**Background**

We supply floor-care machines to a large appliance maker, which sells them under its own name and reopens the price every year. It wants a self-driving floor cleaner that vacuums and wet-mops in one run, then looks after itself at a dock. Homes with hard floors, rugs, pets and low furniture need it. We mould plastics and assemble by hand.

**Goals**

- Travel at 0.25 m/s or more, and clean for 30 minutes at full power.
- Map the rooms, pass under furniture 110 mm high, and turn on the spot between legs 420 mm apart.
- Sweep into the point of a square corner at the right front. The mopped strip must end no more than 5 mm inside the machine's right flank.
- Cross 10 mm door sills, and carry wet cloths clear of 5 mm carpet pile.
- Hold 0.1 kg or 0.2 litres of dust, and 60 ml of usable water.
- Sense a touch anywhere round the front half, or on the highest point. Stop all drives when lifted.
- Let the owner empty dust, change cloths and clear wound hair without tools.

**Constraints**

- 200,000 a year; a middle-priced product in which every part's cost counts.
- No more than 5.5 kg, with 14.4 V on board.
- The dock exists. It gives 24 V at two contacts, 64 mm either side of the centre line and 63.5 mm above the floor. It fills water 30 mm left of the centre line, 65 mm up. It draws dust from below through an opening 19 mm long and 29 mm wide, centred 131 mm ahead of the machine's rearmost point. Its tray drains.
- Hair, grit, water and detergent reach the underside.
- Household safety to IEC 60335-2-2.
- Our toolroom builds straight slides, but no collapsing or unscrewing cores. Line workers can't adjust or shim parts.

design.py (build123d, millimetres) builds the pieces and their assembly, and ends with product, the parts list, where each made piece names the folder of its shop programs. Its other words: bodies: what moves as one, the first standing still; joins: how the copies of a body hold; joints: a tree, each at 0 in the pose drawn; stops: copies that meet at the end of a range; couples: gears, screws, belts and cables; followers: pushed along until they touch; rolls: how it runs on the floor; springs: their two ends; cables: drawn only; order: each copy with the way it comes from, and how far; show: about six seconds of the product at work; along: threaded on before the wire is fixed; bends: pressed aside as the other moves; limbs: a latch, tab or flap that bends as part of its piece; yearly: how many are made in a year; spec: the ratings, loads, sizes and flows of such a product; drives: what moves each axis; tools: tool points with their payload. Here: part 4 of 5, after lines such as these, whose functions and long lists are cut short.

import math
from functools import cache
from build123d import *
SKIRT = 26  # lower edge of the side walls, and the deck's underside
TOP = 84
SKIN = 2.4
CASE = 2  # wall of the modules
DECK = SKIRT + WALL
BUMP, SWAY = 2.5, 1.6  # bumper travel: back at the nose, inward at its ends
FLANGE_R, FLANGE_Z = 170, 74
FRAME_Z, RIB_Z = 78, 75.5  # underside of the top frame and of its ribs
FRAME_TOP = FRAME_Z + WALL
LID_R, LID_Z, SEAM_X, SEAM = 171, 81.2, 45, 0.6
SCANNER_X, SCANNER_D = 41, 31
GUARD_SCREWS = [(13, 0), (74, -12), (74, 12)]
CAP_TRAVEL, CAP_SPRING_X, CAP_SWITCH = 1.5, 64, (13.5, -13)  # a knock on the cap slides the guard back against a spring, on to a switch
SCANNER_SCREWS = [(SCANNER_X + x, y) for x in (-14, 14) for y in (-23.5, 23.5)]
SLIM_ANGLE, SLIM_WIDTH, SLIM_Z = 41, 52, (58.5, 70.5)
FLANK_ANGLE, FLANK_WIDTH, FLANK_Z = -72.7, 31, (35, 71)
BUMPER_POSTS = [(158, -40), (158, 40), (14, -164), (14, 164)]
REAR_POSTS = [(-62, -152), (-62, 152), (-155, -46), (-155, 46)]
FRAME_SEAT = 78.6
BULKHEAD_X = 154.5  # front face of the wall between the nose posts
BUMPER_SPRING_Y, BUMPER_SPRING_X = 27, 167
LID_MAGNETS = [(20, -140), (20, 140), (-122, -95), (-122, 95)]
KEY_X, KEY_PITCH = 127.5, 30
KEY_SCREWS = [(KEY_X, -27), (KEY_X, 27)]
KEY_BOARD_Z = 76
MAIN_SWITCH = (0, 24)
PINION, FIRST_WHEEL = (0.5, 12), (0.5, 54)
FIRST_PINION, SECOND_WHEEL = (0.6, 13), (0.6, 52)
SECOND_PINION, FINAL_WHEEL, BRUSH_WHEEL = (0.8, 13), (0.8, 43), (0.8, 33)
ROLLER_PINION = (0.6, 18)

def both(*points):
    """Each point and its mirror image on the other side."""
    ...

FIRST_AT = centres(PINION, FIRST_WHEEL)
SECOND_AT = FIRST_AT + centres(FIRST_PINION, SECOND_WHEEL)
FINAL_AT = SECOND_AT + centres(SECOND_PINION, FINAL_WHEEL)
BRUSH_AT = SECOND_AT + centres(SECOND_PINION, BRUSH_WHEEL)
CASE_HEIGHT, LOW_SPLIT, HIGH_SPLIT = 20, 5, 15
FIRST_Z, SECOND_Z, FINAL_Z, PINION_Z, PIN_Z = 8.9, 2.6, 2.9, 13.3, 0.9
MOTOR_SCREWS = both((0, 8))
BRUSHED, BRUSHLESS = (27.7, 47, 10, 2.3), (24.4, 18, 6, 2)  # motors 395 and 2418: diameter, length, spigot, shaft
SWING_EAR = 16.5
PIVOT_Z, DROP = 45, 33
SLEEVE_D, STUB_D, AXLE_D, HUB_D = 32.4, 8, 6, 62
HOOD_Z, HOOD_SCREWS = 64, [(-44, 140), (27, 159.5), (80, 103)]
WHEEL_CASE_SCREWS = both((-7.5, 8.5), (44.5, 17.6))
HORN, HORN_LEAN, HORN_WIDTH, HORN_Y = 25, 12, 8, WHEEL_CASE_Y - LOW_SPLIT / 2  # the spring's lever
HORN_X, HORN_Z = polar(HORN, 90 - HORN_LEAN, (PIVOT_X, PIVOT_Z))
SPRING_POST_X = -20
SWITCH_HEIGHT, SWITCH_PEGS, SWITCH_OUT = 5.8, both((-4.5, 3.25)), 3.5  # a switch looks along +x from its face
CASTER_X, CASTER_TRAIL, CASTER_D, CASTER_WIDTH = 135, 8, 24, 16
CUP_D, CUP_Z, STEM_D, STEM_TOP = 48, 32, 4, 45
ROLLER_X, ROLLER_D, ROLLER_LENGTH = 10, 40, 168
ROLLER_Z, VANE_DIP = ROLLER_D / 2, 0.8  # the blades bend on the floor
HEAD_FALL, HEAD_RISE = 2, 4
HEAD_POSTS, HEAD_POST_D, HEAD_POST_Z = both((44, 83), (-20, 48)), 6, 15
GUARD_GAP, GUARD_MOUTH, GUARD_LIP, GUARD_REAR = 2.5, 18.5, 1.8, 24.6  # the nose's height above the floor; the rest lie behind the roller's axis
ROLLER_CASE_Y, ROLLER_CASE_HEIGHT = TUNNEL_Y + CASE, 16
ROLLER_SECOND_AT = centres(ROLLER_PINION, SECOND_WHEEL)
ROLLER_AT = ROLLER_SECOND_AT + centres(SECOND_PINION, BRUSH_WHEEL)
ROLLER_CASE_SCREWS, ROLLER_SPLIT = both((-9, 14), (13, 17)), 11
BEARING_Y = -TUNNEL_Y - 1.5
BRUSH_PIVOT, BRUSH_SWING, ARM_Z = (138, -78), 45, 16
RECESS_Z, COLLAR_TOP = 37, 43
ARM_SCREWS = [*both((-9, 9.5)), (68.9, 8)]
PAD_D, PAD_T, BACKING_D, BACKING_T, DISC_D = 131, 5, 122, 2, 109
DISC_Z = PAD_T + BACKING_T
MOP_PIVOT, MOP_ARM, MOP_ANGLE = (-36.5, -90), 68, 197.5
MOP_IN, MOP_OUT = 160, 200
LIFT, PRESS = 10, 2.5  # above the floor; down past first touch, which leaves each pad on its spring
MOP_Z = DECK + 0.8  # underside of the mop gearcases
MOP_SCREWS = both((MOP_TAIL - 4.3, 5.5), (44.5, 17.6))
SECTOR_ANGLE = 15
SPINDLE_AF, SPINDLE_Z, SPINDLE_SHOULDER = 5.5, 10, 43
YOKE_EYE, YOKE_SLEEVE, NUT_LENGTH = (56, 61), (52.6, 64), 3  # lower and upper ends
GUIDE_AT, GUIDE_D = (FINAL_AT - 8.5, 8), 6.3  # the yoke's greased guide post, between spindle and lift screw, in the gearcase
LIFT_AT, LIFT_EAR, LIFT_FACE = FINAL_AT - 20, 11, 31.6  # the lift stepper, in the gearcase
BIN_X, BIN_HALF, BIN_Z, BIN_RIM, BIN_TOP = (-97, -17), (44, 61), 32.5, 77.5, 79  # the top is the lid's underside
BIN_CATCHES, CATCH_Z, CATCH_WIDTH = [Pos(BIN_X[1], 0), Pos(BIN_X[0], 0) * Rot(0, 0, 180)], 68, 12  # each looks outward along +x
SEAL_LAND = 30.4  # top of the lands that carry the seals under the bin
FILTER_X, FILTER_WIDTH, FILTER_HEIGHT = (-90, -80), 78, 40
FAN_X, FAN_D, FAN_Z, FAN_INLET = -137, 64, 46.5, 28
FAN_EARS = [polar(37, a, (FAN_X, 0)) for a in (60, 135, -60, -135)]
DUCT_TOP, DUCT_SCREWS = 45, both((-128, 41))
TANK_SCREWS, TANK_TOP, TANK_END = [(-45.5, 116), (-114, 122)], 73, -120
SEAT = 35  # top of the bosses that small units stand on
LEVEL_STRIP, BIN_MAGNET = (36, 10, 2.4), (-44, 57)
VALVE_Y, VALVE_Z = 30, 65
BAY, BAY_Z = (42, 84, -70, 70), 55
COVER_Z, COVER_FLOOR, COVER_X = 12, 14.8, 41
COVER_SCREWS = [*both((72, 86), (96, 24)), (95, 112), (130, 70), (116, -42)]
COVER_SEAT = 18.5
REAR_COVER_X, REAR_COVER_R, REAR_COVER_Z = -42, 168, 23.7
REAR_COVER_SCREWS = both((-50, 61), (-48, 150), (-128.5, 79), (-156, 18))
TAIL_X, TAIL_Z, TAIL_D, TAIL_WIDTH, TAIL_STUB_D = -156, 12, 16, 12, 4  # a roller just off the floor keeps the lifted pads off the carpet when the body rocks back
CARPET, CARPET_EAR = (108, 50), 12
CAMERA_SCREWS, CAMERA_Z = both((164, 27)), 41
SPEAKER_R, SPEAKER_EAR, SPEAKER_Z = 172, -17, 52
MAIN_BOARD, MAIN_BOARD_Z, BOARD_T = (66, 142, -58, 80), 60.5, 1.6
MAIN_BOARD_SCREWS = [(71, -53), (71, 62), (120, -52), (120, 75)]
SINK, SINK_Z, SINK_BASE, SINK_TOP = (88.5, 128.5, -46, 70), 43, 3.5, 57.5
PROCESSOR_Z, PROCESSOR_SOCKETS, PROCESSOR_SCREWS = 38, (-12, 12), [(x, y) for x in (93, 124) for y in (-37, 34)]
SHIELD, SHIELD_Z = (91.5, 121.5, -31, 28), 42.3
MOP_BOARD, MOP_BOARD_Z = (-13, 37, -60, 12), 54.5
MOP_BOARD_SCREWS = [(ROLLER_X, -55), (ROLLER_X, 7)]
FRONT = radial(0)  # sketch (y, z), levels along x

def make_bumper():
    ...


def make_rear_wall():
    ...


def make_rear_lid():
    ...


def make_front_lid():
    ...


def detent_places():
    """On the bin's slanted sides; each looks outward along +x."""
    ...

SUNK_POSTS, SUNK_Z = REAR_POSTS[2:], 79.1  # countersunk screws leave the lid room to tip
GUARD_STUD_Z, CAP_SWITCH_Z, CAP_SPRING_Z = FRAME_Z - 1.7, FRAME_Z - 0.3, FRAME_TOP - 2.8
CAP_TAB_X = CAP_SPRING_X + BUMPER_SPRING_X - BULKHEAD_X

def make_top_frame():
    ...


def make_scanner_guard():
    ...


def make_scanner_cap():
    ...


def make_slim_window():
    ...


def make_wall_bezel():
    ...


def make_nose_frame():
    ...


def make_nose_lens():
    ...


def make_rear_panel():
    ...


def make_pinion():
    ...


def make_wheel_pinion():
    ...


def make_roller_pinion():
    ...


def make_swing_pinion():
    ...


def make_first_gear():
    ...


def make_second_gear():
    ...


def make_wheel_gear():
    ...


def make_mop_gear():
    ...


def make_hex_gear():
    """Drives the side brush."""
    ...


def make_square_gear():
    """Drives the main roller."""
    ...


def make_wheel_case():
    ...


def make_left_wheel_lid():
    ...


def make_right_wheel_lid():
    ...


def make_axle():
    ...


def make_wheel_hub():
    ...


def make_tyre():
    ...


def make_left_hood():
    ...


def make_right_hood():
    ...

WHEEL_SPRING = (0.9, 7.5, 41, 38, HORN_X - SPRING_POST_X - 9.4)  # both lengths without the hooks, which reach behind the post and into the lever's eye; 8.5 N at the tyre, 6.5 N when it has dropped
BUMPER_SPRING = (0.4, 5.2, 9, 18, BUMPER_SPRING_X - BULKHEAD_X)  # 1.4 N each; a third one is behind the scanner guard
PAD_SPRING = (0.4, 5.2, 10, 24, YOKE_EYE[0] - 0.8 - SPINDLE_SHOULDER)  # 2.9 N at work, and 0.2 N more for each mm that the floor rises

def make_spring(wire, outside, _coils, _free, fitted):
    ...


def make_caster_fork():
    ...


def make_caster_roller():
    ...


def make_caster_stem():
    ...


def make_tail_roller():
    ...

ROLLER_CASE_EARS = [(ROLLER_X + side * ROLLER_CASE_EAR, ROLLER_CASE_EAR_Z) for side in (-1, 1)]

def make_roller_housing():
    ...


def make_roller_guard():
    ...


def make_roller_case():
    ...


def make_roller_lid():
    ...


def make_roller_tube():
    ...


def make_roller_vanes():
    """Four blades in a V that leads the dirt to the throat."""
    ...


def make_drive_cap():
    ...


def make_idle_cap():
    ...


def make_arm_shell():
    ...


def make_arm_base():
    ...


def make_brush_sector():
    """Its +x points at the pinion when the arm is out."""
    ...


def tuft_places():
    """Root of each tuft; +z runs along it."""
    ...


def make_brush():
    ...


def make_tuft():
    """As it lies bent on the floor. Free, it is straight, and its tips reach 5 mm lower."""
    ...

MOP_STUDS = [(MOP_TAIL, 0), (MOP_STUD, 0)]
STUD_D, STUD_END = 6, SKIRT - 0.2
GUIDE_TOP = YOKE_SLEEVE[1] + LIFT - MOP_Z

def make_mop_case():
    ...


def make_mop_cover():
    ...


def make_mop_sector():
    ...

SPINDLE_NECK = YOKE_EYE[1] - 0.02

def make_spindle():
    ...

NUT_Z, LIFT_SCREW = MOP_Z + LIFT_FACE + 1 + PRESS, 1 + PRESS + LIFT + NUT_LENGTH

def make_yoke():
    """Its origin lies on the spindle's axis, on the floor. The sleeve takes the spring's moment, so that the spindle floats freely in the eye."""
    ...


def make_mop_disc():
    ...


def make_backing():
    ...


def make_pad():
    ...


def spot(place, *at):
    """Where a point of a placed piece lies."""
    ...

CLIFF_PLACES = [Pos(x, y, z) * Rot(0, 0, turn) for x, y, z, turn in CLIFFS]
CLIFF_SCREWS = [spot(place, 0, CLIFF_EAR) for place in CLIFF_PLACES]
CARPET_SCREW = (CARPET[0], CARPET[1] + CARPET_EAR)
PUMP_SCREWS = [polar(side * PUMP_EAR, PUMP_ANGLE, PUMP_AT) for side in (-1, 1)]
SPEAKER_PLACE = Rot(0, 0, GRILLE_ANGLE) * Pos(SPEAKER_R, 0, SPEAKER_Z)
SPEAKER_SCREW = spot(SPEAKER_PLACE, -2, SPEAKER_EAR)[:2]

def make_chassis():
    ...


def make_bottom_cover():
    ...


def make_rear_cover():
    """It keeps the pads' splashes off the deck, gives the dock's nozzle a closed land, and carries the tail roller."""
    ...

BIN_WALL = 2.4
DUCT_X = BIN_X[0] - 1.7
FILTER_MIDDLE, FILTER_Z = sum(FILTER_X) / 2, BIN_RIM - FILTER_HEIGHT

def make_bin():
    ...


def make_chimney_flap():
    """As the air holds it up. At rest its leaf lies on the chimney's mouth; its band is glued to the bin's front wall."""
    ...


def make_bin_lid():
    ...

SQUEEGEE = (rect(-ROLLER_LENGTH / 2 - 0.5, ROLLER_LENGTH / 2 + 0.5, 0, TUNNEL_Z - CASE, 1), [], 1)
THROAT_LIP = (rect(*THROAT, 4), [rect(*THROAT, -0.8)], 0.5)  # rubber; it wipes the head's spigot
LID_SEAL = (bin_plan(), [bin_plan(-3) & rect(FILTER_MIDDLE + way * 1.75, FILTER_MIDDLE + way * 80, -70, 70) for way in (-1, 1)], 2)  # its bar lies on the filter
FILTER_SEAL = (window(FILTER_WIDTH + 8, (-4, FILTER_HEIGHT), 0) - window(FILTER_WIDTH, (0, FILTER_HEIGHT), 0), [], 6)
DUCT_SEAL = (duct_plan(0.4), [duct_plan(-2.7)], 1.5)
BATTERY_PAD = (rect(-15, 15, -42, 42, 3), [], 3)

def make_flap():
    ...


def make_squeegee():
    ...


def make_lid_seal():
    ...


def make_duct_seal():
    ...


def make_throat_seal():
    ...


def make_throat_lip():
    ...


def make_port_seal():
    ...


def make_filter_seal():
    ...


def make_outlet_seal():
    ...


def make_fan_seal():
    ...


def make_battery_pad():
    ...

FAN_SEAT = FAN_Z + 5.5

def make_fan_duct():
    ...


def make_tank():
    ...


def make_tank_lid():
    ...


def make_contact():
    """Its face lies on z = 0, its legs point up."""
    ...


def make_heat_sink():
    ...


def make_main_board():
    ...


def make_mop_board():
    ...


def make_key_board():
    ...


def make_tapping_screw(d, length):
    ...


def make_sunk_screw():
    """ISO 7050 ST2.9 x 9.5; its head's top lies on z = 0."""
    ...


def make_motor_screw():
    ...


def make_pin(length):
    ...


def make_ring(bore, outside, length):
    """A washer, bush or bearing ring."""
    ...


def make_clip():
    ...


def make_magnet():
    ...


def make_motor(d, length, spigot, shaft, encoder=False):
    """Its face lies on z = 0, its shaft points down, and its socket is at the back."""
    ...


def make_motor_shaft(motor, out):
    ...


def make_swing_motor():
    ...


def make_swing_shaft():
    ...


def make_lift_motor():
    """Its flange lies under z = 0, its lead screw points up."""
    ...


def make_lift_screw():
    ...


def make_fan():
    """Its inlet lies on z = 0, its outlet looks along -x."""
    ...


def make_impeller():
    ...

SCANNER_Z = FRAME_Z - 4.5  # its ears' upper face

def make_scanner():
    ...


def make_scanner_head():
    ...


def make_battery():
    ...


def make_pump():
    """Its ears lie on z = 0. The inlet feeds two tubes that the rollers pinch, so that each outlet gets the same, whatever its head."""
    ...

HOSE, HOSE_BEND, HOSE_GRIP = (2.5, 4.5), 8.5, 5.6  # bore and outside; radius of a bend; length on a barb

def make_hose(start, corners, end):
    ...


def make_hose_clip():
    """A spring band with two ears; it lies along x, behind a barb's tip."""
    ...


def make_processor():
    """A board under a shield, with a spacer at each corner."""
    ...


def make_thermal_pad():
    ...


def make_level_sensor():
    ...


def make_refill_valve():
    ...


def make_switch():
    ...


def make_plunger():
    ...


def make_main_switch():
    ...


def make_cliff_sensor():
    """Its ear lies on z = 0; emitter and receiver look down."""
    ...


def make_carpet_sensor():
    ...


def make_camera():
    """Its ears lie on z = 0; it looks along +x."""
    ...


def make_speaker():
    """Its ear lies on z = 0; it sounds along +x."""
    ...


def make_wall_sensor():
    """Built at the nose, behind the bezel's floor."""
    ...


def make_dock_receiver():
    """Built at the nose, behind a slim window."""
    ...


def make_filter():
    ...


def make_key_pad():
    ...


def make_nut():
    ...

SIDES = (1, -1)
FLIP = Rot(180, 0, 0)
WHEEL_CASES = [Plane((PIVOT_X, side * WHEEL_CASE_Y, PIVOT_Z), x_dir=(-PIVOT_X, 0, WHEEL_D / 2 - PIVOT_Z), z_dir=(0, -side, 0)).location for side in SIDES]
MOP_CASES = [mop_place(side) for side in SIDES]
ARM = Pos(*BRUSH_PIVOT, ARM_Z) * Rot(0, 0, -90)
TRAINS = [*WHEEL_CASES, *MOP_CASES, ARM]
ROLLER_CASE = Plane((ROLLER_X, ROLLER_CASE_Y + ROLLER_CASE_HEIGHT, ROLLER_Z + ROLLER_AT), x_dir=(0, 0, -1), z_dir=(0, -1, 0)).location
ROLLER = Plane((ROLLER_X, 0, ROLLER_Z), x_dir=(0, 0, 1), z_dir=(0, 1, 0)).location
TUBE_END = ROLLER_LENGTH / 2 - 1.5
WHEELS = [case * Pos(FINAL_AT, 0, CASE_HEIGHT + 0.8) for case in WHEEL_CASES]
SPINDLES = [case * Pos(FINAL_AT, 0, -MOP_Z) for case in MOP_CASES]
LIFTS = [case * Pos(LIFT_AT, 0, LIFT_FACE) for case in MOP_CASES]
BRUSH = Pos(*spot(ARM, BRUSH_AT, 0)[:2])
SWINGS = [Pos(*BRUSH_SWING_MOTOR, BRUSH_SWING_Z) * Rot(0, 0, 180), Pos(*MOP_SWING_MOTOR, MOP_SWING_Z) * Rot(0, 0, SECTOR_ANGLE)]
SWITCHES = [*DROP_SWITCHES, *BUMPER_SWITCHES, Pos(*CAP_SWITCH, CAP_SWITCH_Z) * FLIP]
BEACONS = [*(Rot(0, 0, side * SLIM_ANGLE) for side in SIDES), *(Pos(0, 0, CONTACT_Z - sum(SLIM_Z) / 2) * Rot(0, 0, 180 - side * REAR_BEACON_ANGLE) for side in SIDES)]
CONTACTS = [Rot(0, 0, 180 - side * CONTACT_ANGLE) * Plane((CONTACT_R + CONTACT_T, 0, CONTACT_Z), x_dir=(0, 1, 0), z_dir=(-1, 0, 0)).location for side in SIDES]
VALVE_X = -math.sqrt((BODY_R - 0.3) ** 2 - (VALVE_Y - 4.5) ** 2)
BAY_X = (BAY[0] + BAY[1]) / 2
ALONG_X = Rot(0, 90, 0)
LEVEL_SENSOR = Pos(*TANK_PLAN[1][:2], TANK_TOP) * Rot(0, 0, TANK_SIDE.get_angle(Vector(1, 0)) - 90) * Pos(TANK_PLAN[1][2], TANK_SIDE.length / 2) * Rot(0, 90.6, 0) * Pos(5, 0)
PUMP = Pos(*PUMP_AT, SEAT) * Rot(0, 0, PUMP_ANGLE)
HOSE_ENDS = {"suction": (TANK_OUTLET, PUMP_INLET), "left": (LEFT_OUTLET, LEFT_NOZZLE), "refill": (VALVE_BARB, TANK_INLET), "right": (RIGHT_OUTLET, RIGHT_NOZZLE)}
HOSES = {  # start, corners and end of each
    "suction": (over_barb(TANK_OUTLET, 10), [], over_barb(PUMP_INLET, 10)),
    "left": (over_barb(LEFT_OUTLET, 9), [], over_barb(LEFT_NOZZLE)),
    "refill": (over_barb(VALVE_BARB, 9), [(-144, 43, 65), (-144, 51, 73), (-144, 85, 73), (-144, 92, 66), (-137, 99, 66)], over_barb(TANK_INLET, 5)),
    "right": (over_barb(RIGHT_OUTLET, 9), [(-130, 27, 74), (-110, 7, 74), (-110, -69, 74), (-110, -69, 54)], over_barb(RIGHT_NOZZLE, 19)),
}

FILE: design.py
def at_level(places, z, turn=Location()):
    return [Pos(x, y, z) * turn for x, y in places]


if __name__ == "__main__":
    screw, small_screw, case_screw = make_tapping_screw(2.9, 9.5), make_tapping_screw(2.2, 6.5), make_tapping_screw(2.2, 13)
    washer = make_ring(3.2, 9, 0.8)
    assembly = Compound(children=[
        # Body and covers
        Location() * make_chassis(),  # Chassis-1
        Location() * make_bottom_cover(),  # Bottom cover-1
        Location() * make_rear_cover(),  # Rear cover-1
        Location() * make_top_frame(),  # Top frame-1
        Location() * make_rear_lid(),  # Rear lid-1
        Location() * make_front_lid(),  # Front lid-1
        Location() * make_scanner_guard(),  # Scanner guard-1
        Location() * make_scanner_cap(),  # Scanner cap-1
        Location() * make_bumper(),  # Bumper-1
        Location() * make_nose_frame(),  # Nose frame-1
        Location() * make_nose_lens(),  # Nose lens-1
        Location() * make_wall_bezel(),  # Wall bezel-1
        *[Rot(0, 0, side * SLIM_ANGLE) * make_slim_window() for side in SIDES],  # Slim window
        Location() * make_rear_wall(),  # Rear wall-1
        Rot(0, 0, 180) * make_rear_panel(),  # Rear panel-1
        *[place * make_contact() for place in CONTACTS],  # Charging contact
        *[Pos(BULKHEAD_X, side * BUMPER_SPRING_Y, FLANGE_Z + SKIN / 2) * ALONG_X * make_spring(*BUMPER_SPRING) for side in SIDES],  # Bumper spring
        Pos(CAP_SPRING_X, 0, CAP_SPRING_Z) * ALONG_X * make_spring(*BUMPER_SPRING),  # Bumper spring-3
        *[place * make_magnet() for place in at_level(LID_MAGNETS, LID_Z - 2) + at_level(LID_MAGNETS, LID_Z - 4.3)],  # Lid magnet
        *[place * screw for place in at_level(BUMPER_POSTS + REAR_POSTS[:2], FRAME_SEAT)],  # Frame screw
        *[place * make_sunk_screw() for place in at_level(SUNK_POSTS, SUNK_Z)],  # Sunk screw
        *[place * screw for place in at_level(COVER_SCREWS, COVER_SEAT, FLIP) + at_level(REAR_COVER_SCREWS, REAR_COVER_Z, FLIP)],  # Cover screw
        *[place * washer for place in at_level(GUARD_SCREWS, GUARD_STUD_Z, FLIP)],  # Guard washer
        *[place * small_screw for place in at_level(GUARD_SCREWS, GUARD_STUD_Z - 0.8, FLIP)],  # Guard screw
        # Gear trains: left wheel, right wheel, left mop, right mop, side brush, roller
        *[case * Pos(0, 0, PINION_Z) * make_wheel_pinion() for case in WHEEL_CASES],  # Wheel pinion
        *[case * Pos(0, 0, PINION_Z) * make_pinion() for case in TRAINS[2:]],  # Pinion
        *[case * Pos(FIRST_AT, 0, FIRST_Z) * make_first_gear() for case in TRAINS],  # First gear
        *[case * Pos(SECOND_AT, 0, SECOND_Z) * make_second_gear() for case in TRAINS],  # Second gear
        ROLLER_CASE * Pos(ROLLER_SECOND_AT, 0, 13.3) * FLIP * make_second_gear(),  # Second gear-6
        *[case * Pos(x, 0, PIN_Z) * make_pin(18) for case in TRAINS for x in (FIRST_AT, SECOND_AT)],  # Gear pin
        *[case * place * make_motor_screw() for case in TRAINS for place in at_level(MOTOR_SCREWS, CASE_HEIGHT - CASE, FLIP)],  # Motor screw
        *[ROLLER_CASE * place * make_motor_screw() for place in at_level(MOTOR_SCREWS, ROLLER_CASE_HEIGHT - CASE, FLIP)],  # Motor screw
        # Wheels
        *[case * make_wheel_case() for case in WHEEL_CASES],  # Wheel case
        WHEEL_CASES[0] * make_left_wheel_lid(),  # Left wheel lid-1
        WHEEL_CASES[1] * make_right_wheel_lid(),  # Right wheel lid-1
        *[case * place * case_screw for case in WHEEL_CASES for place in at_level(WHEEL_CASE_SCREWS, 0, FLIP)],  # Wheel case screw
        *[case * Pos(0, 0, CASE_HEIGHT) * make_motor(*BRUSHED, True) for case in WHEEL_CASES],  # Wheel motor
        *[case * Pos(0, 0, CASE_HEIGHT) * make_motor_shaft(BRUSHED, 7) for case in WHEEL_CASES],  # Wheel motor shaft
        *[case * Pos(FINAL_AT, 0, FINAL_Z) * make_wheel_gear() for case in WHEEL_CASES],  # Wheel gear
        *[case * Pos(FINAL_AT, 0) * make_axle() for case in WHEEL_CASES],  # Axle
        *[case * Pos(FINAL_AT, 0, z) * make_ring(AXLE_D, 9, 4) for case in WHEEL_CASES for z in (-1.3, 19)],  # Axle bush
        *[place * make_wheel_hub() for place in WHEELS],  # Wheel hub
        *[place * make_tyre() for place in WHEELS],  # Tyre
        Location() * make_left_hood(),  # Left hood-1
        Location() * make_right_hood(),  # Right hood-1
        *[Pos(x, side * y, PIVOT_Z + CASE) * screw for side in SIDES for x, y in HOOD_SCREWS],  # Hood screw
        *[Pos(SPRING_POST_X + 4.7, side * HORN_Y, HORN_Z) * ALONG_X * make_spring(*WHEEL_SPRING) for side in SIDES],  # Wheel spring
        *[place * make_switch() for place in SWITCHES],  # Switch
        *[place * make_plunger() for place in SWITCHES],  # Switch plunger
        # Caster and tail roller
        Pos(CASTER_X, 0) * make_caster_fork(),  # Caster fork-1
        Pos(CASTER_X, 0) * make_caster_stem(),  # Caster stem-1
        Pos(CASTER_X - CASTER_TRAIL, 0, CASTER_D / 2) * Rot(90, 0, 0) * make_caster_roller(),  # Caster roller-1
        Pos(CASTER_X - CASTER_TRAIL, 11, CASTER_D / 2) * Rot(90, 0, 0) * make_pin(22),  # Caster pin-1
        Pos(TAIL_X, 0, TAIL_Z) * Rot(90, 0, 0) * make_tail_roller(),  # Tail roller-1
        *[place * make_clip() for place in [p * Pos(0, 0, SPINDLE_NECK + 0.02) * Rot(0, 0, 180) for p in SPINDLES] + [Pos(CASTER_X, 0, STEM_TOP + 0.22)]],  # Clip
        # Main roller
        Location() * make_roller_housing(),  # Roller housing-1
        Location() * make_roller_guard(),  # Roller guard-1
        Pos(ROLLER_X - GUARD_MOUTH - GUARD_LIP - SQUEEGEE[2], 0) * FRONT.location * make_squeegee(),  # Squeegee-1
        ROLLER_CASE * make_roller_case(),  # Roller case-1
        ROLLER_CASE * make_roller_lid(),  # Roller lid-1
        ROLLER_CASE * Pos(0, 0, ROLLER_CASE_HEIGHT) * make_motor(*BRUSHED),  # Roller motor-1
        ROLLER_CASE * Pos(0, 0, ROLLER_CASE_HEIGHT) * make_motor_shaft(BRUSHED, 13.4),  # Roller motor shaft-1
        ROLLER_CASE * Pos(0, 0, 2.6) * make_roller_pinion(),  # Roller pinion-1
        ARM * Pos(BRUSH_AT, 0, FINAL_Z) * make_hex_gear(),  # Hex gear-1
        ROLLER_CASE * Pos(ROLLER_AT, 0, 13.7) * FLIP * make_square_gear(),  # Square gear-1
        ROLLER_CASE * Pos(ROLLER_AT, 0, ROLLER_CASE_HEIGHT - CASE) * make_ring(10, 12.2, 4),  # Drive bearing inner-1
        ROLLER_CASE * Pos(ROLLER_AT, 0, ROLLER_CASE_HEIGHT - CASE) * make_ring(12.7, 15, 4),  # Drive bearing outer-1
        *[place * make_pin(14) for place in (ARM * Pos(BRUSH_AT, 0, PIN_Z + 4), ROLLER_CASE * Pos(ROLLER_SECOND_AT, 0, PIN_Z))],  # Short pin
        ROLLER_CASE * Pos(ROLLER_AT, 0, PIN_Z) * make_pin(10),  # Stub pin-1
        *[ROLLER_CASE * place * case_screw for place in at_level(ROLLER_CASE_SCREWS, ROLLER_CASE_HEIGHT)],  # Roller lid screw
        *[Pos(x, ROLLER_CASE_Y + CASE, z) * Rot(-90, 0, 0) * screw for x, z in ROLLER_CASE_EARS],  # Roller case screw
        *[place * washer for place in at_level(HEAD_POSTS, HEAD_POST_Z, FLIP)],  # Head washer
        *[place * screw for place in at_level(HEAD_POSTS, HEAD_POST_Z - 0.8, FLIP)],  # Head screw
        ROLLER * make_roller_tube(),  # Roller tube-1

        ROLLER * Rot(0, 0, 45) * make_roller_vanes(),  # Roller vanes-1
        ROLLER * Pos(0, 0, TUBE_END) * make_drive_cap(),  # Drive cap-1
        ROLLER * Pos(0, 0, -TUBE_END) * FLIP * make_idle_cap(),  # Idle cap-1
        ROLLER * Pos(0, 0, BEARING_Y - 4) * make_pin(12),  # Roller pin-1
        ROLLER * Pos(0, 0, BEARING_Y - 4) * make_ring(3, 5.2, 4),  # Roller bearing inner-1
        ROLLER * Pos(0, 0, BEARING_Y - 4) * make_ring(5.7, 10, 4),  # Roller bearing outer-1
        # Side brush
        ARM * make_arm_shell(),  # Brush arm-1
        ARM * make_arm_base(),  # Brush arm base-1
        *[ARM * place * case_screw for place in at_level(ARM_SCREWS, 0, FLIP)],  # Arm screw
        Pos(*BRUSH_PIVOT, COLLAR_TOP + 0.2) * Rot(0, 0, 180) * make_brush_sector(),  # Brush sector-1
        BRUSH * make_brush(),  # Side brush-1
        *[BRUSH * place * make_tuft() for place in tuft_places()],  # Tuft
        *[case * Pos(0, 0, CASE_HEIGHT) * make_motor(*BRUSHLESS) for case in TRAINS[2:]],  # Brushless motor
        *[case * Pos(0, 0, CASE_HEIGHT) * make_motor_shaft(BRUSHLESS, 7) for case in TRAINS[2:]],  # Brushless motor shaft
        # Swing drives: brush arm, mop arm
        *[place * make_swing_motor() for place in SWINGS],  # Swing motor
        *[place * make_swing_shaft() for place in SWINGS],  # Swing motor shaft
        *[place * Pos(0, 0, -6.5) * make_swing_pinion() for place in SWINGS],  # Swing pinion
        *[place * Pos(x, y, 1) * small_screw for place in SWINGS for x, y in both((0, SWING_EAR))],  # Swing motor screw
        # Mops
        *[case * make_mop_case() for case in MOP_CASES],  # Mop case
        *[case * make_mop_cover() for case in MOP_CASES],  # Mop cover
        *[case * place * case_screw for case, screws in zip(MOP_CASES, (MOP_SCREWS, MOP_SCREWS[2:])) for place in at_level(screws, CASE_HEIGHT)],  # Mop case screw
        Pos(*MOP_PIVOT, MOP_Z + CASE_HEIGHT) * Rot(0, 0, SECTOR_ANGLE) * make_mop_sector(),  # Mop sector-1
        *[MOP_CASES[1] * place * make_tapping_screw(2.2, 16) for place in at_level(MOP_SCREWS[:2], CASE_HEIGHT + 4)],  # Sector screw
        *[case * Pos(FINAL_AT, 0, FINAL_Z) * make_mop_gear() for case in MOP_CASES],  # Mop gear
        *[case * Pos(FINAL_AT, 0, z) * make_ring(10, 12.2, 4) for case in MOP_CASES for z in (-1.4, 14.8)],  # Mop bearing inner
        *[case * Pos(FINAL_AT, 0, z) * make_ring(12.7, 15, 4) for case in MOP_CASES for z in (-1.4, 14.8)],  # Mop bearing outer
        *[case * place * washer for case in MOP_CASES for place in at_level(MOP_STUDS, STUD_END - MOP_Z - 0.8)],  # Stud washer
        *[case * place * screw for case in MOP_CASES for place in at_level(MOP_STUDS, STUD_END - MOP_Z - 0.8, FLIP)],  # Stud screw
        *[place * make_lift_motor() for place in LIFTS],  # Lift motor
        *[place * make_lift_screw() for place in LIFTS],  # Lift screw
        *[place * Pos(x, y) * small_screw for place in LIFTS for x, y in both((0, LIFT_EAR))],  # Lift motor screw
        *[place * Pos(0, 0, LIFT_SCREW - LIFT) * make_nut() for place in LIFTS],  # Lift nut
        *[place * make_yoke() for place in SPINDLES],  # Yoke
        *[place * make_spindle() for place in SPINDLES],  # Spindle
        *[place * Pos(0, 0, SPINDLE_SHOULDER) * make_spring(*PAD_SPRING) for place in SPINDLES],  # Pad spring
        *[place * Pos(0, 0, YOKE_EYE[0] - 0.8) * make_ring(4.3, 9, 0.8) for place in SPINDLES],  # Thrust washer
        *[case * Pos(*GUIDE_AT, GUIDE_TOP) * washer for case in MOP_CASES],  # Stop washer
        *[case * Pos(*GUIDE_AT, GUIDE_TOP + 0.8) * screw for case in MOP_CASES],  # Stop screw
        *[place * Pos(0, 0, DISC_Z) * make_mop_disc() for place in SPINDLES],  # Mop disc
        *[place * Pos(0, 0, SPINDLE_Z - 2) * make_magnet() for place in SPINDLES],  # Disc magnet
        *[place * Pos(0, 0, PAD_T) * make_backing() for place in SPINDLES],  # Pad backing
        *[place * make_pad() for place in SPINDLES],  # Mop pad
        # Air
        Location() * make_bin(),  # Bin-1
        Location() * make_bin_lid(),  # Bin lid-1
        Pos(0, 0, BIN_TOP - LID_SEAL[2]) * make_lid_seal(),  # Lid seal-1
        Pos(BIN_X[1] - BIN_WALL, BIN_MAGNET[0], BIN_RIM) * Rot(0, 0.6, 0) * Pos(-2, 0, BIN_MAGNET[1] - BIN_RIM) * ALONG_X * make_magnet(),  # Bin magnet-1
        Pos(FILTER_X[0], 0, FILTER_Z) * make_filter(),  # Filter-1
        Pos(FILTER_MIDDLE - FILTER_SEAL[2] / 2, 0, FILTER_Z) * FRONT.location * make_filter_seal(),  # Filter seal-1
        Pos(0, 0, BIN_Z - 1) * make_flap(),  # Emptying flap-1
        Location() * make_chimney_flap(),  # Chimney flap-1
        Pos(0, 0, SEAL_LAND) * make_port_seal(),  # Port seal-1
        Pos(0, 0, SEAL_LAND) * make_throat_seal(),  # Throat seal-1
        Pos(0, 0, SKIRT - THROAT_LIP[2]) * make_throat_lip(),  # Throat lip-1
        Pos(DUCT_X, 0) * FRONT.location * make_outlet_seal(),  # Outlet seal-1
        Location() * make_fan_duct(),  # Fan duct-1
        Pos(0, 0, DECK + 1 - DUCT_SEAL[2]) * make_duct_seal(),  # Duct seal-1
        *[place * screw for place in at_level(DUCT_SCREWS, SEAT + CASE)],  # Duct screw
        Pos(FAN_X, 0, DUCT_TOP) * make_fan_seal(),  # Fan seal-1
        Pos(FAN_X, 0, FAN_Z) * make_fan(),  # Fan-1
        Pos(FAN_X, 0, FAN_Z) * make_impeller(),  # Fan impeller-1
        *[place * screw for place in at_level(FAN_EARS, FAN_SEAT + 2)],  # Fan screw
        # Water
        Location() * make_tank(),  # Tank-1
        Location() * make_tank_lid(),  # Tank lid-1
        *[place * small_screw for place in at_level(TANK_SCREWS, TANK_TOP)],  # Tank screw
        PUMP * make_pump(),  # Pump-1
        *[place * screw for place in at_level(PUMP_SCREWS, SEAT + 2)],  # Pump screw
        Pos(VALVE_X, VALVE_Y, VALVE_Z) * Rot(0, -90, 0) * make_refill_valve(),  # Refill valve-1
        Location() * make_hose(*HOSES["refill"]),  # Refill hose-1
        Location() * make_hose(*HOSES["suction"]),  # Suction hose-1
        Location() * make_hose(*HOSES["left"]),  # Left hose-1
        Location() * make_hose(*HOSES["right"]),  # Right hose-1
        *[place * make_hose_clip() for ends in HOSE_ENDS.values() for place in ends],  # Hose clip
        # Supply, boards and sensors
        Pos(BAY_X, 0, COVER_FLOOR) * make_battery(),  # Battery-1
        Pos(BAY_X, 0, BAY_Z - BATTERY_PAD[2]) * make_battery_pad(),  # Battery pad-1
        Pos(*MAIN_SWITCH, FRAME_TOP - 5) * Rot(0, 0, 90) * make_main_switch(),  # Main switch-1
        Pos(0, 0, MAIN_BOARD_Z) * make_main_board(),  # Main board-1
        Pos(0, 0, MOP_BOARD_Z) * make_mop_board(),  # Mop board-1
        Pos(0, 0, KEY_BOARD_Z) * FLIP * make_key_board(),  # Key board-1
        *[place * small_screw for place in at_level(MAIN_BOARD_SCREWS, MAIN_BOARD_Z + BOARD_T) + at_level(MOP_BOARD_SCREWS, MOP_BOARD_Z + BOARD_T) + at_level(KEY_SCREWS, KEY_BOARD_Z - BOARD_T, FLIP)],  # Board screw
        Location() * make_processor(),  # Processor-1
        Pos(0, 0, SHIELD_Z) * make_thermal_pad(),  # Thermal pad-1
        Location() * make_heat_sink(),  # Heat sink-1
        *[place * make_tapping_screw(2.2, 16) for place in at_level(PROCESSOR_SCREWS, SINK_Z + SINK_BASE)],  # Sink screw
        *[place * make_key_pad() for place in at_level(both((KEY_X, KEY_PITCH / 2)), KEY_BOARD_Z)],  # Key pad
        Pos(SCANNER_X, 0, SCANNER_Z) * make_scanner(),  # Scanner-1
        Pos(SCANNER_X, 0, SCANNER_Z) * make_scanner_head(),  # Scanner head-1
        *[place * small_screw for place in at_level(SCANNER_SCREWS, SCANNER_Z - 1.6, FLIP)],  # Scanner screw
        Pos(CAMERA_SCREWS[0][0], 0, CAMERA_Z) * make_camera(),  # Camera-1
        *[place * small_screw for place in at_level(CAMERA_SCREWS, CAMERA_Z + 1.6)],  # Camera screw
        Rot(0, 0, FLANK_ANGLE - 0.6) * make_wall_sensor(),  # Wall sensor-1
        *[place * make_dock_receiver() for place in BEACONS],  # Dock receiver
        *[place * make_cliff_sensor() for place in CLIFF_PLACES],  # Cliff sensor
        Pos(*CARPET, SEAT) * make_carpet_sensor(),  # Carpet sensor-1
        *[Pos(x, y, z + 2) * screw for x, y, z in [*CLIFF_SCREWS, (*CARPET_SCREW, SEAT)]],  # Sensor screw
        LEVEL_SENSOR * make_level_sensor(),  # Level sensor-1
        SPEAKER_PLACE * make_speaker(),  # Speaker-1
        Pos(*SPEAKER_SCREW, SPEAKER_Z + 1.6) * small_screw,  # Speaker screw-1
    ])


# The product

UP, DOWN, FORWARD, BACK, LEFT, RIGHT = (0, 0, 1), (0, 0, -1), (1, 0, 0), (-1, 0, 0), (0, 1, 0), (0, -1, 0)
WHITE, BLACK, GREY, DARK, IVORY = "#f1f1f1 plastic", "#161616 plastic", "#8a8c8e plastic", "#333435 plastic", "#ece6d6 plastic"
POM, NYLON, STEEL = "acetal (POM)", "PA6-GF30", "cold-heading steel C10C"


def copies(piece, first, last=None):
    return [f"{piece}-{k}" for k in range(first, (last or first) + 1)]


def made(material, finish, *names, **more):
    return {name: {"folder": name.lower().replace(" ", "_"), "material": material, "finish": finish, **more} for name in names}


def bought(what, *names, **more):
    return {name: {"bought": what, **more} for name in names}


def unit(what, case, grams, finish, moving=None, moving_grams=0, moving_finish="steel", **more):
    """A bought unit: its fixed part and, if it has one, its moving part."""
    parts = bought(what, case, grams=grams, finish=finish, **more)
    return parts | (bought(what, moving, grams=moving_grams, finish=moving_finish) if moving else {})


def put(names, way=UP, travel=70, **more):
    return {"put": [names] if isinstance(names, str) else names, "from": way, "travel": travel, **more}


def first(name):
    return {"put": [name]}


def group(name, *steps):
    return {"group": name, "steps": list(steps)}


def hinge(name, on, at, axis=UP, moves=None, **more):
    return {"name": name, "type": "hinge", "on": on, "moves": moves or name, "at": at, "axis": axis, **more}


def slide(name, on, at, axis, span, **more):
    return {"name": name, "type": "slide", "on": on, "moves": name, "at": at, "axis": axis, "range": span, **more}


def mesh(follows, drive, follower, driver, gear, driving_gear):
    return {"follows": follows, "drive": drive, "ratio": -driving_gear[1] / gear[1], "between": [follower, driver]}


def against(way):
    return tuple(-v for v in way)


MOTOR_TAPS = [{"male": False, "d": 2.5, "pitch": 0.45, "from": [x, y, 0], "to": [x, y, 4.5]} for x, y in MOTOR_SCREWS]
pieces = {
    **made("PC-ABS", BLACK, "Chassis", "Top frame", "Nose frame", "Rear panel", "Fan duct"),
    **made("PC-ABS", WHITE, "Rear lid", "Front lid", "Scanner cap", "Bumper", "Rear wall"),
    **made("PC", BLACK, "Scanner guard"),
    **made("PC", "#1c1a1e plastic", "Slim window", "Nose lens", "Wall bezel"),  # black, but clear to infrared
    **made("ABS", DARK, "Roller tube"),
    **made("PC-ABS", DARK, "Bottom cover", "Rear cover", "Roller housing", "Roller guard", "Brush arm", "Brush arm base", "Mop disc"),
    **made(NYLON, GREY, "Wheel case", "Left wheel lid", "Right wheel lid", "Roller case", "Roller lid", "Mop case", "Mop cover"),
    **made(NYLON, DARK, "Caster fork", "Left hood", "Right hood"),
    **made("aluminium 6063-T6", "black anodised aluminium", "Heat sink"),
    **made(POM, IVORY, "Pinion", "Wheel pinion", "First gear", "Second gear", "Wheel gear", "Mop gear", "Hex gear", "Square gear", "Roller pinion", "Swing pinion", "Brush sector", "Mop sector", "Yoke"),
    **made(POM, GREY, "Wheel hub"),
    **made("PA6", GREY, "Drive cap", "Idle cap"),
    **made(POM, BLACK, "Caster roller", "Tail roller"),
    **made("TPU", "#262626 rubber", "Tyre", "Side brush"),
    **made("TPE", "#4a4c50 rubber", "Roller vanes"),
    **made("PC", "clear", "Bin", "Bin lid"),
    **made("ABS", "#dfe6ea plastic", "Tank", "Tank lid"),
    **made(STEEL, "zinc steel", "Axle", "Caster stem"),
    **made("stainless steel 430", "stainless steel", "Spindle"),
    **made("spring steel", "steel", "Wheel spring", "Bumper spring"),
    **made("stainless steel 304", "stainless steel", "Pad spring"),
    **made("brass C260", "nickel", "Charging contact"),
    **made("fabric", "#e2e2e2 fabric", "Mop pad"),
    **made("fabric", "#77787a fabric", "Pad backing"),
    **made("foam", "#2a2a2a foam", "Throat seal", "Port seal", "Filter seal", "Lid seal", "Outlet seal", "Duct seal", "Fan seal", "Battery pad"),
    **made("rubber", "#2a2a2a rubber", "Emptying flap", "Chimney flap", "Squeegee", "Throat lip"),  # EPDM
    **made("FR4", "green", "Main board", "Mop board", "Key board"),
    **bought("TAPPING 2.9x9.5", "Frame screw", "Cover screw", "Hood screw", "Roller case screw", "Head screw", "Stud screw", "Stop screw", "Duct screw", "Fan screw", "Pump screw", "Sensor screw"),
    **bought("TAPPING 2.2x6.5", "Guard screw", "Swing motor screw", "Lift motor screw", "Tank screw", "Board screw", "Scanner screw", "Camera screw", "Speaker screw"),
    **bought("TAPPING 2.2x13", "Wheel case screw", "Roller lid screw", "Arm screw", "Mop case screw"),
    **bought("TAPPING 2.2x16", "Sector screw", "Sink screw"),
    **bought("countersunk tapping screw ISO 7050 ST2.9 x 9.5", "Sunk screw", material="steel", finish="zinc steel", grams=0.4, threads=[{"male": True, "d": 2.9, "pitch": -1.1, "from": [0, 0, -1.3], "to": [0, 0, -9.5]}]),
    **bought("ISO7045 M2.5x5", "Motor screw"),  # with a locking patch
    **{name: {"bought": f"ISO2338 3x{length}"} for name, length in (("Gear pin", 18), ("Short pin", 14), ("Stub pin", 10), ("Roller pin", 12), ("Caster pin", 22))},
    **bought("DIN6799 3.2", "Clip"),
    **bought("INSERT M3x3", "Lift nut"),
    **bought("ISO7089 M4", "Thrust washer"),
    **bought("MAGNET 6x2", "Lid magnet", "Disc magnet", "Bin magnet"),
    **bought("BEARING 623", "Roller bearing inner", "Roller bearing outer"),
    **bought("SWITCH rocker", "Main switch"),
    **bought("ball bearing 6700-2RS, 10 x 15 x 4", "Mop bearing inner", "Mop bearing outer", "Drive bearing inner", "Drive bearing outer", material="steel", finish="steel", grams=1),
    **bought("sintered bronze bush 6 x 9 x 4", "Axle bush", material="sintered bronze", finish="bronze", grams=1),
    **bought("wide washer ISO 7093 M3", "Stud washer", "Head washer", "Stop washer", "Guard washer", material="steel", finish="zinc steel", grams=0.4),
    **bought("nylon bristle tuft, 60 long", "Tuft", material="PA6", finish="#8b8b8b plastic", grams=0.5, flexible=True),
    **bought("conductive foam pad 11 x 7", "Key pad", material="foam", finish="#777777 foam", grams=0.2),
    **bought("silicone hose 2.5 x 4.5, cut to length", "Refill hose", "Suction hose", "Left hose", "Right hose", material="silicone", finish="#e9e9e4 rubber", tube=HOSE[1]),
    **bought("spring band hose clip 4.5 mm", "Hose clip", material="stainless steel 304", finish="stainless steel", grams=0.2, flexible=True),
    **bought("self-adhesive silicone thermal pad 58 x 29 x 1, 3 W/mK", "Thermal pad", material="silicone", finish="#8fa3c4 rubber", grams=4),
    **bought("pleated EPA filter 78 x 40 x 10", "Filter", material="paper", finish="#f5f5f0 plastic", grams=12),
    **unit("DC motor 395 with knurled shaft and magnetic encoder, 14.4 V 10 W", "Wheel motor", 108, "zinc steel", "Wheel motor shaft", 0.4, threads=MOTOR_TAPS),
    **unit("DC motor 395 with knurled shaft, 14.4 V 20 W", "Roller motor", 104, "zinc steel", "Roller motor shaft", 0.5, threads=MOTOR_TAPS),
    **unit("brushless motor 2418 with knurled shaft and driver, 14.4 V 6 W", "Brushless motor", 32, "zinc steel", "Brushless motor shaft", 0.4, threads=MOTOR_TAPS),
    **unit("DC gear motor 25 mm with slip clutch and end sensors, 14.4 V 1.5 W, 25 rpm, 0.09 N m, slips at 0.13 N m", "Swing motor", 36, "zinc steel", "Swing motor shaft", 1.6),
    **bought("stepper motor 15 mm with M3 lead screw and home sensor, 12 V 1.5 W", "Lift motor", grams=11, finish="zinc steel"),
    **bought("stepper motor 15 mm with M3 lead screw and home sensor, 12 V 1.5 W", "Lift screw", grams=1.1, finish="steel", threads=[{"male": True, "d": 3, "pitch": 0.5, "from": [0, 0, 1], "to": [0, 0, LIFT_SCREW]}]),
    **unit("suction fan with brushless motor and driver, 14.4 V 60 W", "Fan", 190, BLACK, "Fan impeller", 14, GREY),
    **unit("time-of-flight laser scanner with brushless motor, 5 V 1.5 W", "Scanner", 32, BLACK, "Scanner head", 15, "blackened steel"),
    **unit("detector switch, 3 mm travel, 5 V 0.1 A", "Switch", 0.8, BLACK, "Switch plunger", 0.1, IVORY),
    **unit("lithium-ion battery pack 4S2P 18650 with protection, thermistor and keyed socket, 14.4 V 5.2 Ah", "Battery", 420, "#2a62b8 plastic"),
    **unit("twin-tube peristaltic pump with one inlet and an outlet for each tube, 14.4 V 2 W", "Pump", 60, GREY),
    **unit("refill check valve, 3 mm barb", "Refill valve", 1, GREY, material="PP"),
    **unit("processor module with Wi-Fi and inertial sensor, 5 V 5 W", "Processor", 26, "steel"),
    **unit("camera and depth module, 5 V 1.5 W", "Camera", 32, BLACK),
    **unit("capacitive water level sensor, 3.3 V", "Level sensor", 1, BLACK, material="PC"),
    **unit("infrared wall sensor, 3.3 V", "Wall sensor", 2, BLACK, material="PC"),
    **unit("infrared dock receiver, 3.3 V", "Dock receiver", 2, BLACK, material="PC"),
    **unit("infrared cliff sensor, 3.3 V", "Cliff sensor", 5, DARK),
    **unit("ultrasonic carpet sensor, 3.3 V", "Carpet sensor", 6, GREY),
    **unit("box speaker 8 ohm 1 W", "Speaker", 8, BLACK),
}

bodies = {
    "chassis": ["Chassis-1"],
    "bumper": ["Bumper-1", "Nose frame-1", "Nose lens-1", "Wall bezel-1", "Wall sensor-1", *copies("Slim window", 1, 2), *copies("Dock receiver", 1, 2)],
    "rear lid": ["Rear lid-1", *copies("Lid magnet", 1, 4)],
    "bin": ["Bin-1", "Emptying flap-1", "Chimney flap-1", "Bin magnet-1"],
    "bin lid": ["Bin lid-1", "Lid seal-1"],
    "filter": ["Filter-1", "Filter seal-1"],
    "scanner cap": ["Scanner guard-1", "Scanner cap-1", *copies("Guard washer", 1, 3), *copies("Guard screw", 1, 3)],
    "cap switch": ["Switch plunger-5"],
    "scanner": ["Scanner head-1"],
    "fan": ["Fan impeller-1"],
    "caster": ["Caster fork-1", "Caster stem-1", "Caster pin-1", "Clip-3"],
    "caster roller": ["Caster roller-1"],
    "tail roller": ["Tail roller-1"],
    "roller head": [
        "Roller housing-1", "Roller guard-1", "Squeegee-1", "Roller case-1", "Roller lid-1", "Roller motor-1", "Roller bearing outer-1", "Drive bearing outer-1", "Short pin-2", "Stub pin-1",
        *copies("Motor screw", 11, 12), *copies("Roller lid screw", 1, 4), *copies("Roller case screw", 1, 2),
    ],
    "roller": [  # with the guard off, it pulls off the gear's square
        "Square gear-1", "Drive bearing inner-1", "Roller tube-1", "Roller vanes-1", "Drive cap-1", "Idle cap-1", "Roller pin-1", "Roller bearing inner-1",
    ],
    "roller gear": ["Second gear-6"],
    "roller rotor": ["Roller motor shaft-1", "Roller pinion-1"],
    "brush arm": ["Brush arm-1", "Brush arm base-1", "Brush sector-1", "Short pin-1", "Brushless motor-3", *copies("Arm screw", 1, 3), *copies("Gear pin", 9, 10), *copies("Motor screw", 9, 10)],
    "side brush": ["Hex gear-1", "Side brush-1", *copies("Tuft", 1, 2)],
    "mop arm": [
        "Mop case-2", "Mop cover-2", "Mop sector-1", "Brushless motor-2", "Lift motor-2", *copies("Mop case screw", 5, 6), *copies("Sector screw", 1, 2), *copies("Gear pin", 7, 8),
        *copies("Motor screw", 7, 8), *copies("Mop bearing outer", 3, 4), *copies("Stud washer", 3, 4), *copies("Stud screw", 3, 4), *copies("Lift motor screw", 3, 4), "Stop washer-2", "Stop screw-2",
    ],
}
LID_OFF, BIN_OUT, CATCHES_OPEN, DETENTS_IN = 140, 60, {"front catch": 6, "rear catch": 6}, {"left detent": 4, "right detent": 4}
limbs = []
for (name, angle), place, way in zip((CATCHES_OPEN | DETENTS_IN).items(), BIN_CATCHES + detent_places(), (-1, -1, 1, 1)):
    corners = [spot(place, x, y, z) for x in (0.1, 5.6) for y in (-7, 7) for z in (CATCH_Z - 7, BIN_TOP - 0.1)]
    axis = Vector(spot(place, 0, way)) - Vector(spot(place, 0, 0))
    limbs.append({"name": name, "of": "Bin lid-1", "box": [list(map(end, *corners)) for end in (min, max)], "at": spot(place, 2, 0, BIN_TOP), "axis": tuple(axis), "range": [0, angle]})
BIN_IN_HAND = {"rear lid": LID_OFF, **DETENTS_IN, "bin": BIN_OUT, **CATCHES_OPEN}
BUMPER_TURN = math.degrees(SWAY / BUMPER_POSTS[3][1])
joints = [
    {"name": "bumper", "type": "turn-slide", "on": "chassis", "moves": "bumper", "at": (BUMPER_POSTS[0][0], 0, FLANGE_Z), "axis": FORWARD, "about": UP,
     "range": {"slide": [-BUMP, 0], "turn": [-BUMPER_TURN, BUMPER_TURN]}, "after": {"bumper.slide": -SWAY}},
    slide("scanner cap", "chassis", (*GUARD_SCREWS[0], FRAME_Z), FORWARD, [-CAP_TRAVEL, 0]),
    slide("cap switch", "chassis", spot(SWITCHES[4], 0, 0, SWITCH_HEIGHT / 2), FORWARD, [-3, 0]),
    slide("rear lid", "chassis", (-60, 0, TOP), UP, [0, LID_OFF], loose=True),  # a press on its tail tips it up for the fingers first
    slide("bin", "chassis", (-60, 0, BIN_Z), UP, [0, BIN_OUT], comes_out=True, holds_by="hand", after={"rear lid": LID_OFF, **DETENTS_IN}),
    slide("bin lid", "bin", (-60, 0, BIN_TOP), UP, [0, 70], comes_out=True, holds_by="hand", after=BIN_IN_HAND),
    slide("filter", "bin", (FILTER_X[0], 0, BIN_TOP), UP, [0, 48], comes_out=True, holds_by="hand", after={**BIN_IN_HAND, "bin lid": 70}),
    hinge("scanner", "chassis", (SCANNER_X, 0, TOP)),
    hinge("fan", "chassis", (FAN_X, 0, FAN_Z + 20)),
    hinge("caster", "chassis", (CASTER_X, 0, CUP_Z + 6)),
    hinge("caster roller", "caster", (CASTER_X - CASTER_TRAIL, 0, CASTER_D / 2), LEFT),
    hinge("tail roller", "chassis", (TAIL_X, 0, TAIL_Z), LEFT),
    slide("roller head", "chassis", (*HEAD_POSTS[0], ROLLER_Z), UP, [-HEAD_FALL, HEAD_RISE], holds_by="load", lifted=True),  # the floor carries it; off the floor it hangs on its washers
    hinge("roller", "roller head", (ROLLER_X, 0, ROLLER_Z), LEFT),
    hinge("roller gear", "roller head", spot(ROLLER_CASE, ROLLER_SECOND_AT, 0, 8), LEFT),
    hinge("roller rotor", "roller head", spot(ROLLER_CASE, 0, 0, ROLLER_CASE_HEIGHT), LEFT),
    hinge("brush arm", "chassis", (*BRUSH_PIVOT, RECESS_Z + 3), range=[-BRUSH_SWING, 0]),
    hinge("side brush", "brush arm", spot(ARM, BRUSH_AT, 0, 1)),
    hinge("mop arm", "chassis", (*MOP_PIVOT, DECK), range=[MOP_IN - MOP_ANGLE, MOP_OUT - MOP_ANGLE]),
]
couples = [
    mesh("roller gear", "roller", "Second gear-6", "Square gear-1", SECOND_PINION, BRUSH_WHEEL),
    mesh("roller rotor", "roller gear", "Roller pinion-1", "Second gear-6", ROLLER_PINION, SECOND_WHEEL),
]
drives = [
    {"joint": "scanner", "by": ["Scanner-1", "Scanner head-1"], "rated": 0.003, "peak": 0.005, "speed": 2160},
    {"joint": "fan", "by": ["Fan-1", "Fan impeller-1"], "rated": 0.013, "peak": 0.02, "speed": 210000},
    {"joint": "roller", "by": ["Roller motor-1", "Roller motor shaft-1"], "rated": 0.08, "peak": 0.22, "speed": 7800},
    {"joint": "side brush", "by": ["Brushless motor-3", "Brushless motor shaft-3"], "rated": 0.12, "peak": 0.3, "speed": 1200},
]
stops = [
    *({"joint": "bumper.slide", "at": end, "between": ["Bumper-1", "Chassis-1"]} for end in (-BUMP, 0)),
    *({"joint": "scanner cap", "at": end, "between": ["Scanner guard-1", "Top frame-1"]} for end in (-CAP_TRAVEL, 0)),
    {"joint": "roller head", "at": -HEAD_FALL, "between": ["Roller housing-1", "Head washer-1"]},
    {"joint": "roller head", "at": HEAD_RISE, "between": ["Roller housing-1", "Chassis-1"]},
]
joins = [
    ["Nose frame-1", "Bumper-1", "glue"], ["Nose lens-1", "Nose frame-1", "glue"], ["Wall bezel-1", "Bumper-1", "weld"], ["Wall sensor-1", "Wall bezel-1", "glue"],
    ["Rear panel-1", "Rear wall-1", "weld"], ["Refill valve-1", "Rear panel-1", "press"], ["Scanner cap-1", "Scanner guard-1", "glue"], ["Front lid-1", "Top frame-1", "snap"],
    ["Main switch-1", "Top frame-1", "press"],  # its own spring clips hold it
    ["Battery pad-1", "Chassis-1", "glue"], ["Thermal pad-1", "Processor-1", "glue"], ["Tank lid-1", "Tank-1", "weld"], ["Emptying flap-1", "Bin-1", "glue"], ["Chimney flap-1", "Bin-1", "glue"],
    ["Lid seal-1", "Bin lid-1", "glue"], ["Duct seal-1", "Fan duct-1", "glue"], ["Squeegee-1", "Roller guard-1", "glue"], ["Filter seal-1", "Filter-1", "glue"],
    *([seal, "Chassis-1", "glue"] for seal in ("Throat seal-1", "Throat lip-1", "Port seal-1")), ["Outlet seal-1", "Fan duct-1", "glue"], ["Fan seal-1", "Fan duct-1", "glue"],
    ["Bin magnet-1", "Bin-1", "glue"], ["Level sensor-1", "Tank-1", "glue"], ["Caster stem-1", "Caster fork-1", "press"], ["Caster pin-1", "Caster fork-1", "snap"], ["Side brush-1", "Hex gear-1", "snap"],
    ["Roller guard-1", "Roller housing-1", "snap"], ["Roller vanes-1", "Roller tube-1", "overmould"], ["Drive cap-1", "Roller tube-1", "glue"], ["Idle cap-1", "Roller tube-1", "glue"],
    ["Roller pin-1", "Idle cap-1", "press"], ["Roller bearing inner-1", "Roller pin-1", "press"], ["Roller pinion-1", "Roller motor shaft-1", "press"],
    ["Short pin-2", "Roller lid-1", "press"], ["Stub pin-1", "Roller lid-1", "press"], ["Short pin-1", "Brush arm-1", "press"], ["Brush sector-1", "Brush arm-1", "press"],
    ["Drive bearing outer-1", "Roller case-1", "press"], ["Drive bearing inner-1", "Square gear-1", "press"], ["Switch-5", "Top frame-1", "press"],
    *(["Side brush-1", tuft, "overmould"] for tuft in copies("Tuft", 1, 2)),
    *([magnet, "Rear lid-1", "glue"] for magnet in copies("Lid magnet", 1, 4)),
    *([magnet, "Top frame-1", "glue"] for magnet in copies("Lid magnet", 5, 8)),
    *([name, "Bumper-1", "glue"] for name in copies("Slim window", 1, 2) + copies("Dock receiver", 1, 2)),
    *([name, "Rear panel-1", "glue"] for name in copies("Charging contact", 1, 2) + copies("Dock receiver", 3, 4)),
    *([pad, "Key board-1", "glue"] for pad in copies("Key pad", 1, 2)),
    *([f"{hose} hose-1", f"{barb}-1", "press"] for hose, ends in (("Refill", ("Refill valve", "Tank")), ("Suction", ("Tank", "Pump")), ("Left", ("Pump", "Chassis")), ("Right", ("Pump", "Chassis"))) for barb in ends),
    *([switch, "Chassis-1", "press"] for switch in copies("Switch", 3, 4)),
    *([clip, f"{hose.title()} hose-1", "clamp"] for k, hose in enumerate(HOSE_ENDS, 1) for clip in copies("Hose clip", 2 * k - 1, 2 * k)),
]
springs = [{"copy": "Bumper spring-3", "from": ["chassis", (CAP_SPRING_X, 0, CAP_SPRING_Z)], "to": ["scanner cap", (CAP_TAB_X, 0, CAP_SPRING_Z)]}]
followers = [{"joint": "cap switch", "between": ["Switch plunger-5", "Scanner guard-1"], "toward": 1}]
bench = []

# The five three-stage trains: joint, the body that carries it, axis, the way to the motor, far wall, near wall, motor, last gear
for k, (name, on, axis, inward, base, shell, motor, last, gear) in enumerate([
    ("left wheel", "left suspension", LEFT, RIGHT, "Left wheel lid-1", "Wheel case-1", "Wheel motor-1", "Wheel gear-1", FINAL_WHEEL),
    ("right wheel", "right suspension", LEFT, LEFT, "Right wheel lid-1", "Wheel case-2", "Wheel motor-2", "Wheel gear-2", FINAL_WHEEL),
    ("left mop", "chassis", UP, UP, "Mop case-1", "Mop cover-1", "Brushless motor-1", "Mop gear-1", FINAL_WHEEL),
    ("right mop", "mop arm", UP, UP, "Mop case-2", "Mop cover-2", "Brushless motor-2", "Mop gear-2", FINAL_WHEEL),
    ("side brush", "brush arm", UP, UP, "Brush arm base-1", "Brush arm-1", "Brushless motor-3", "Hex gear-1", BRUSH_WHEEL),
], 1):
    shaft, pins = motor.replace("-", " shaft-"), copies("Gear pin", 2 * k - 1, 2 * k)
    input_gear = f"Wheel pinion-{k}" if "wheel" in name else f"Pinion-{k - 2}"
    for part, x, riders in (("second gear", SECOND_AT, [f"Second gear-{k}"]), ("first gear", FIRST_AT, [f"First gear-{k}"]), ("rotor", 0, [shaft, input_gear])):
        bodies[f"{name} {part}"] = riders
        joints.append(hinge(f"{name} {part}", on, spot(TRAINS[k - 1], x, 0, 12 if x else CASE_HEIGHT), axis))
    couples += [
        mesh(f"{name} second gear", name, f"Second gear-{k}", last, SECOND_PINION, gear),
        mesh(f"{name} first gear", f"{name} second gear", f"First gear-{k}", f"Second gear-{k}", FIRST_PINION, SECOND_WHEEL),
        mesh(f"{name} rotor", f"{name} first gear", input_gear, f"First gear-{k}", PINION, FIRST_WHEEL),
    ]
    joins += [[input_gear, shaft, "press"], *([pin, base, "press"] for pin in pins)]
    if "wheel" in name:
        seat = [put(f"Axle bush-{2 * k}", inward, 10)]
        output = [put(f"Axle bush-{2 * k - 1}", inward, 25), put(f"Axle-{k}", inward, 25), put(last, inward, 45)]
    elif "mop" in name:
        seat = [put([f"Mop bearing {side}-{2 * k - 4}" for side in ("inner", "outer")], DOWN, 15)]
        output = [put([f"Mop bearing {side}-{2 * k - 5}" for side in ("inner", "outer")], UP, 25), put(last, UP, 30)]
    else:
        seat, output = [put("Short pin-1", DOWN, 25)], [put(last, UP, 35)]
    bench += [
        group(f"{name} motor", first(shell), put([motor, shaft], inward, 45), put(copies("Motor screw", 2 * k - 1, 2 * k), against(inward), 25), put(input_gear, against(inward), 20), *seat),
        group(f"{name} gears", first(base), put(pins, inward, 25), *output, put(f"Second gear-{k}", inward, 45), put(f"First gear-{k}", inward, 45)),
    ]
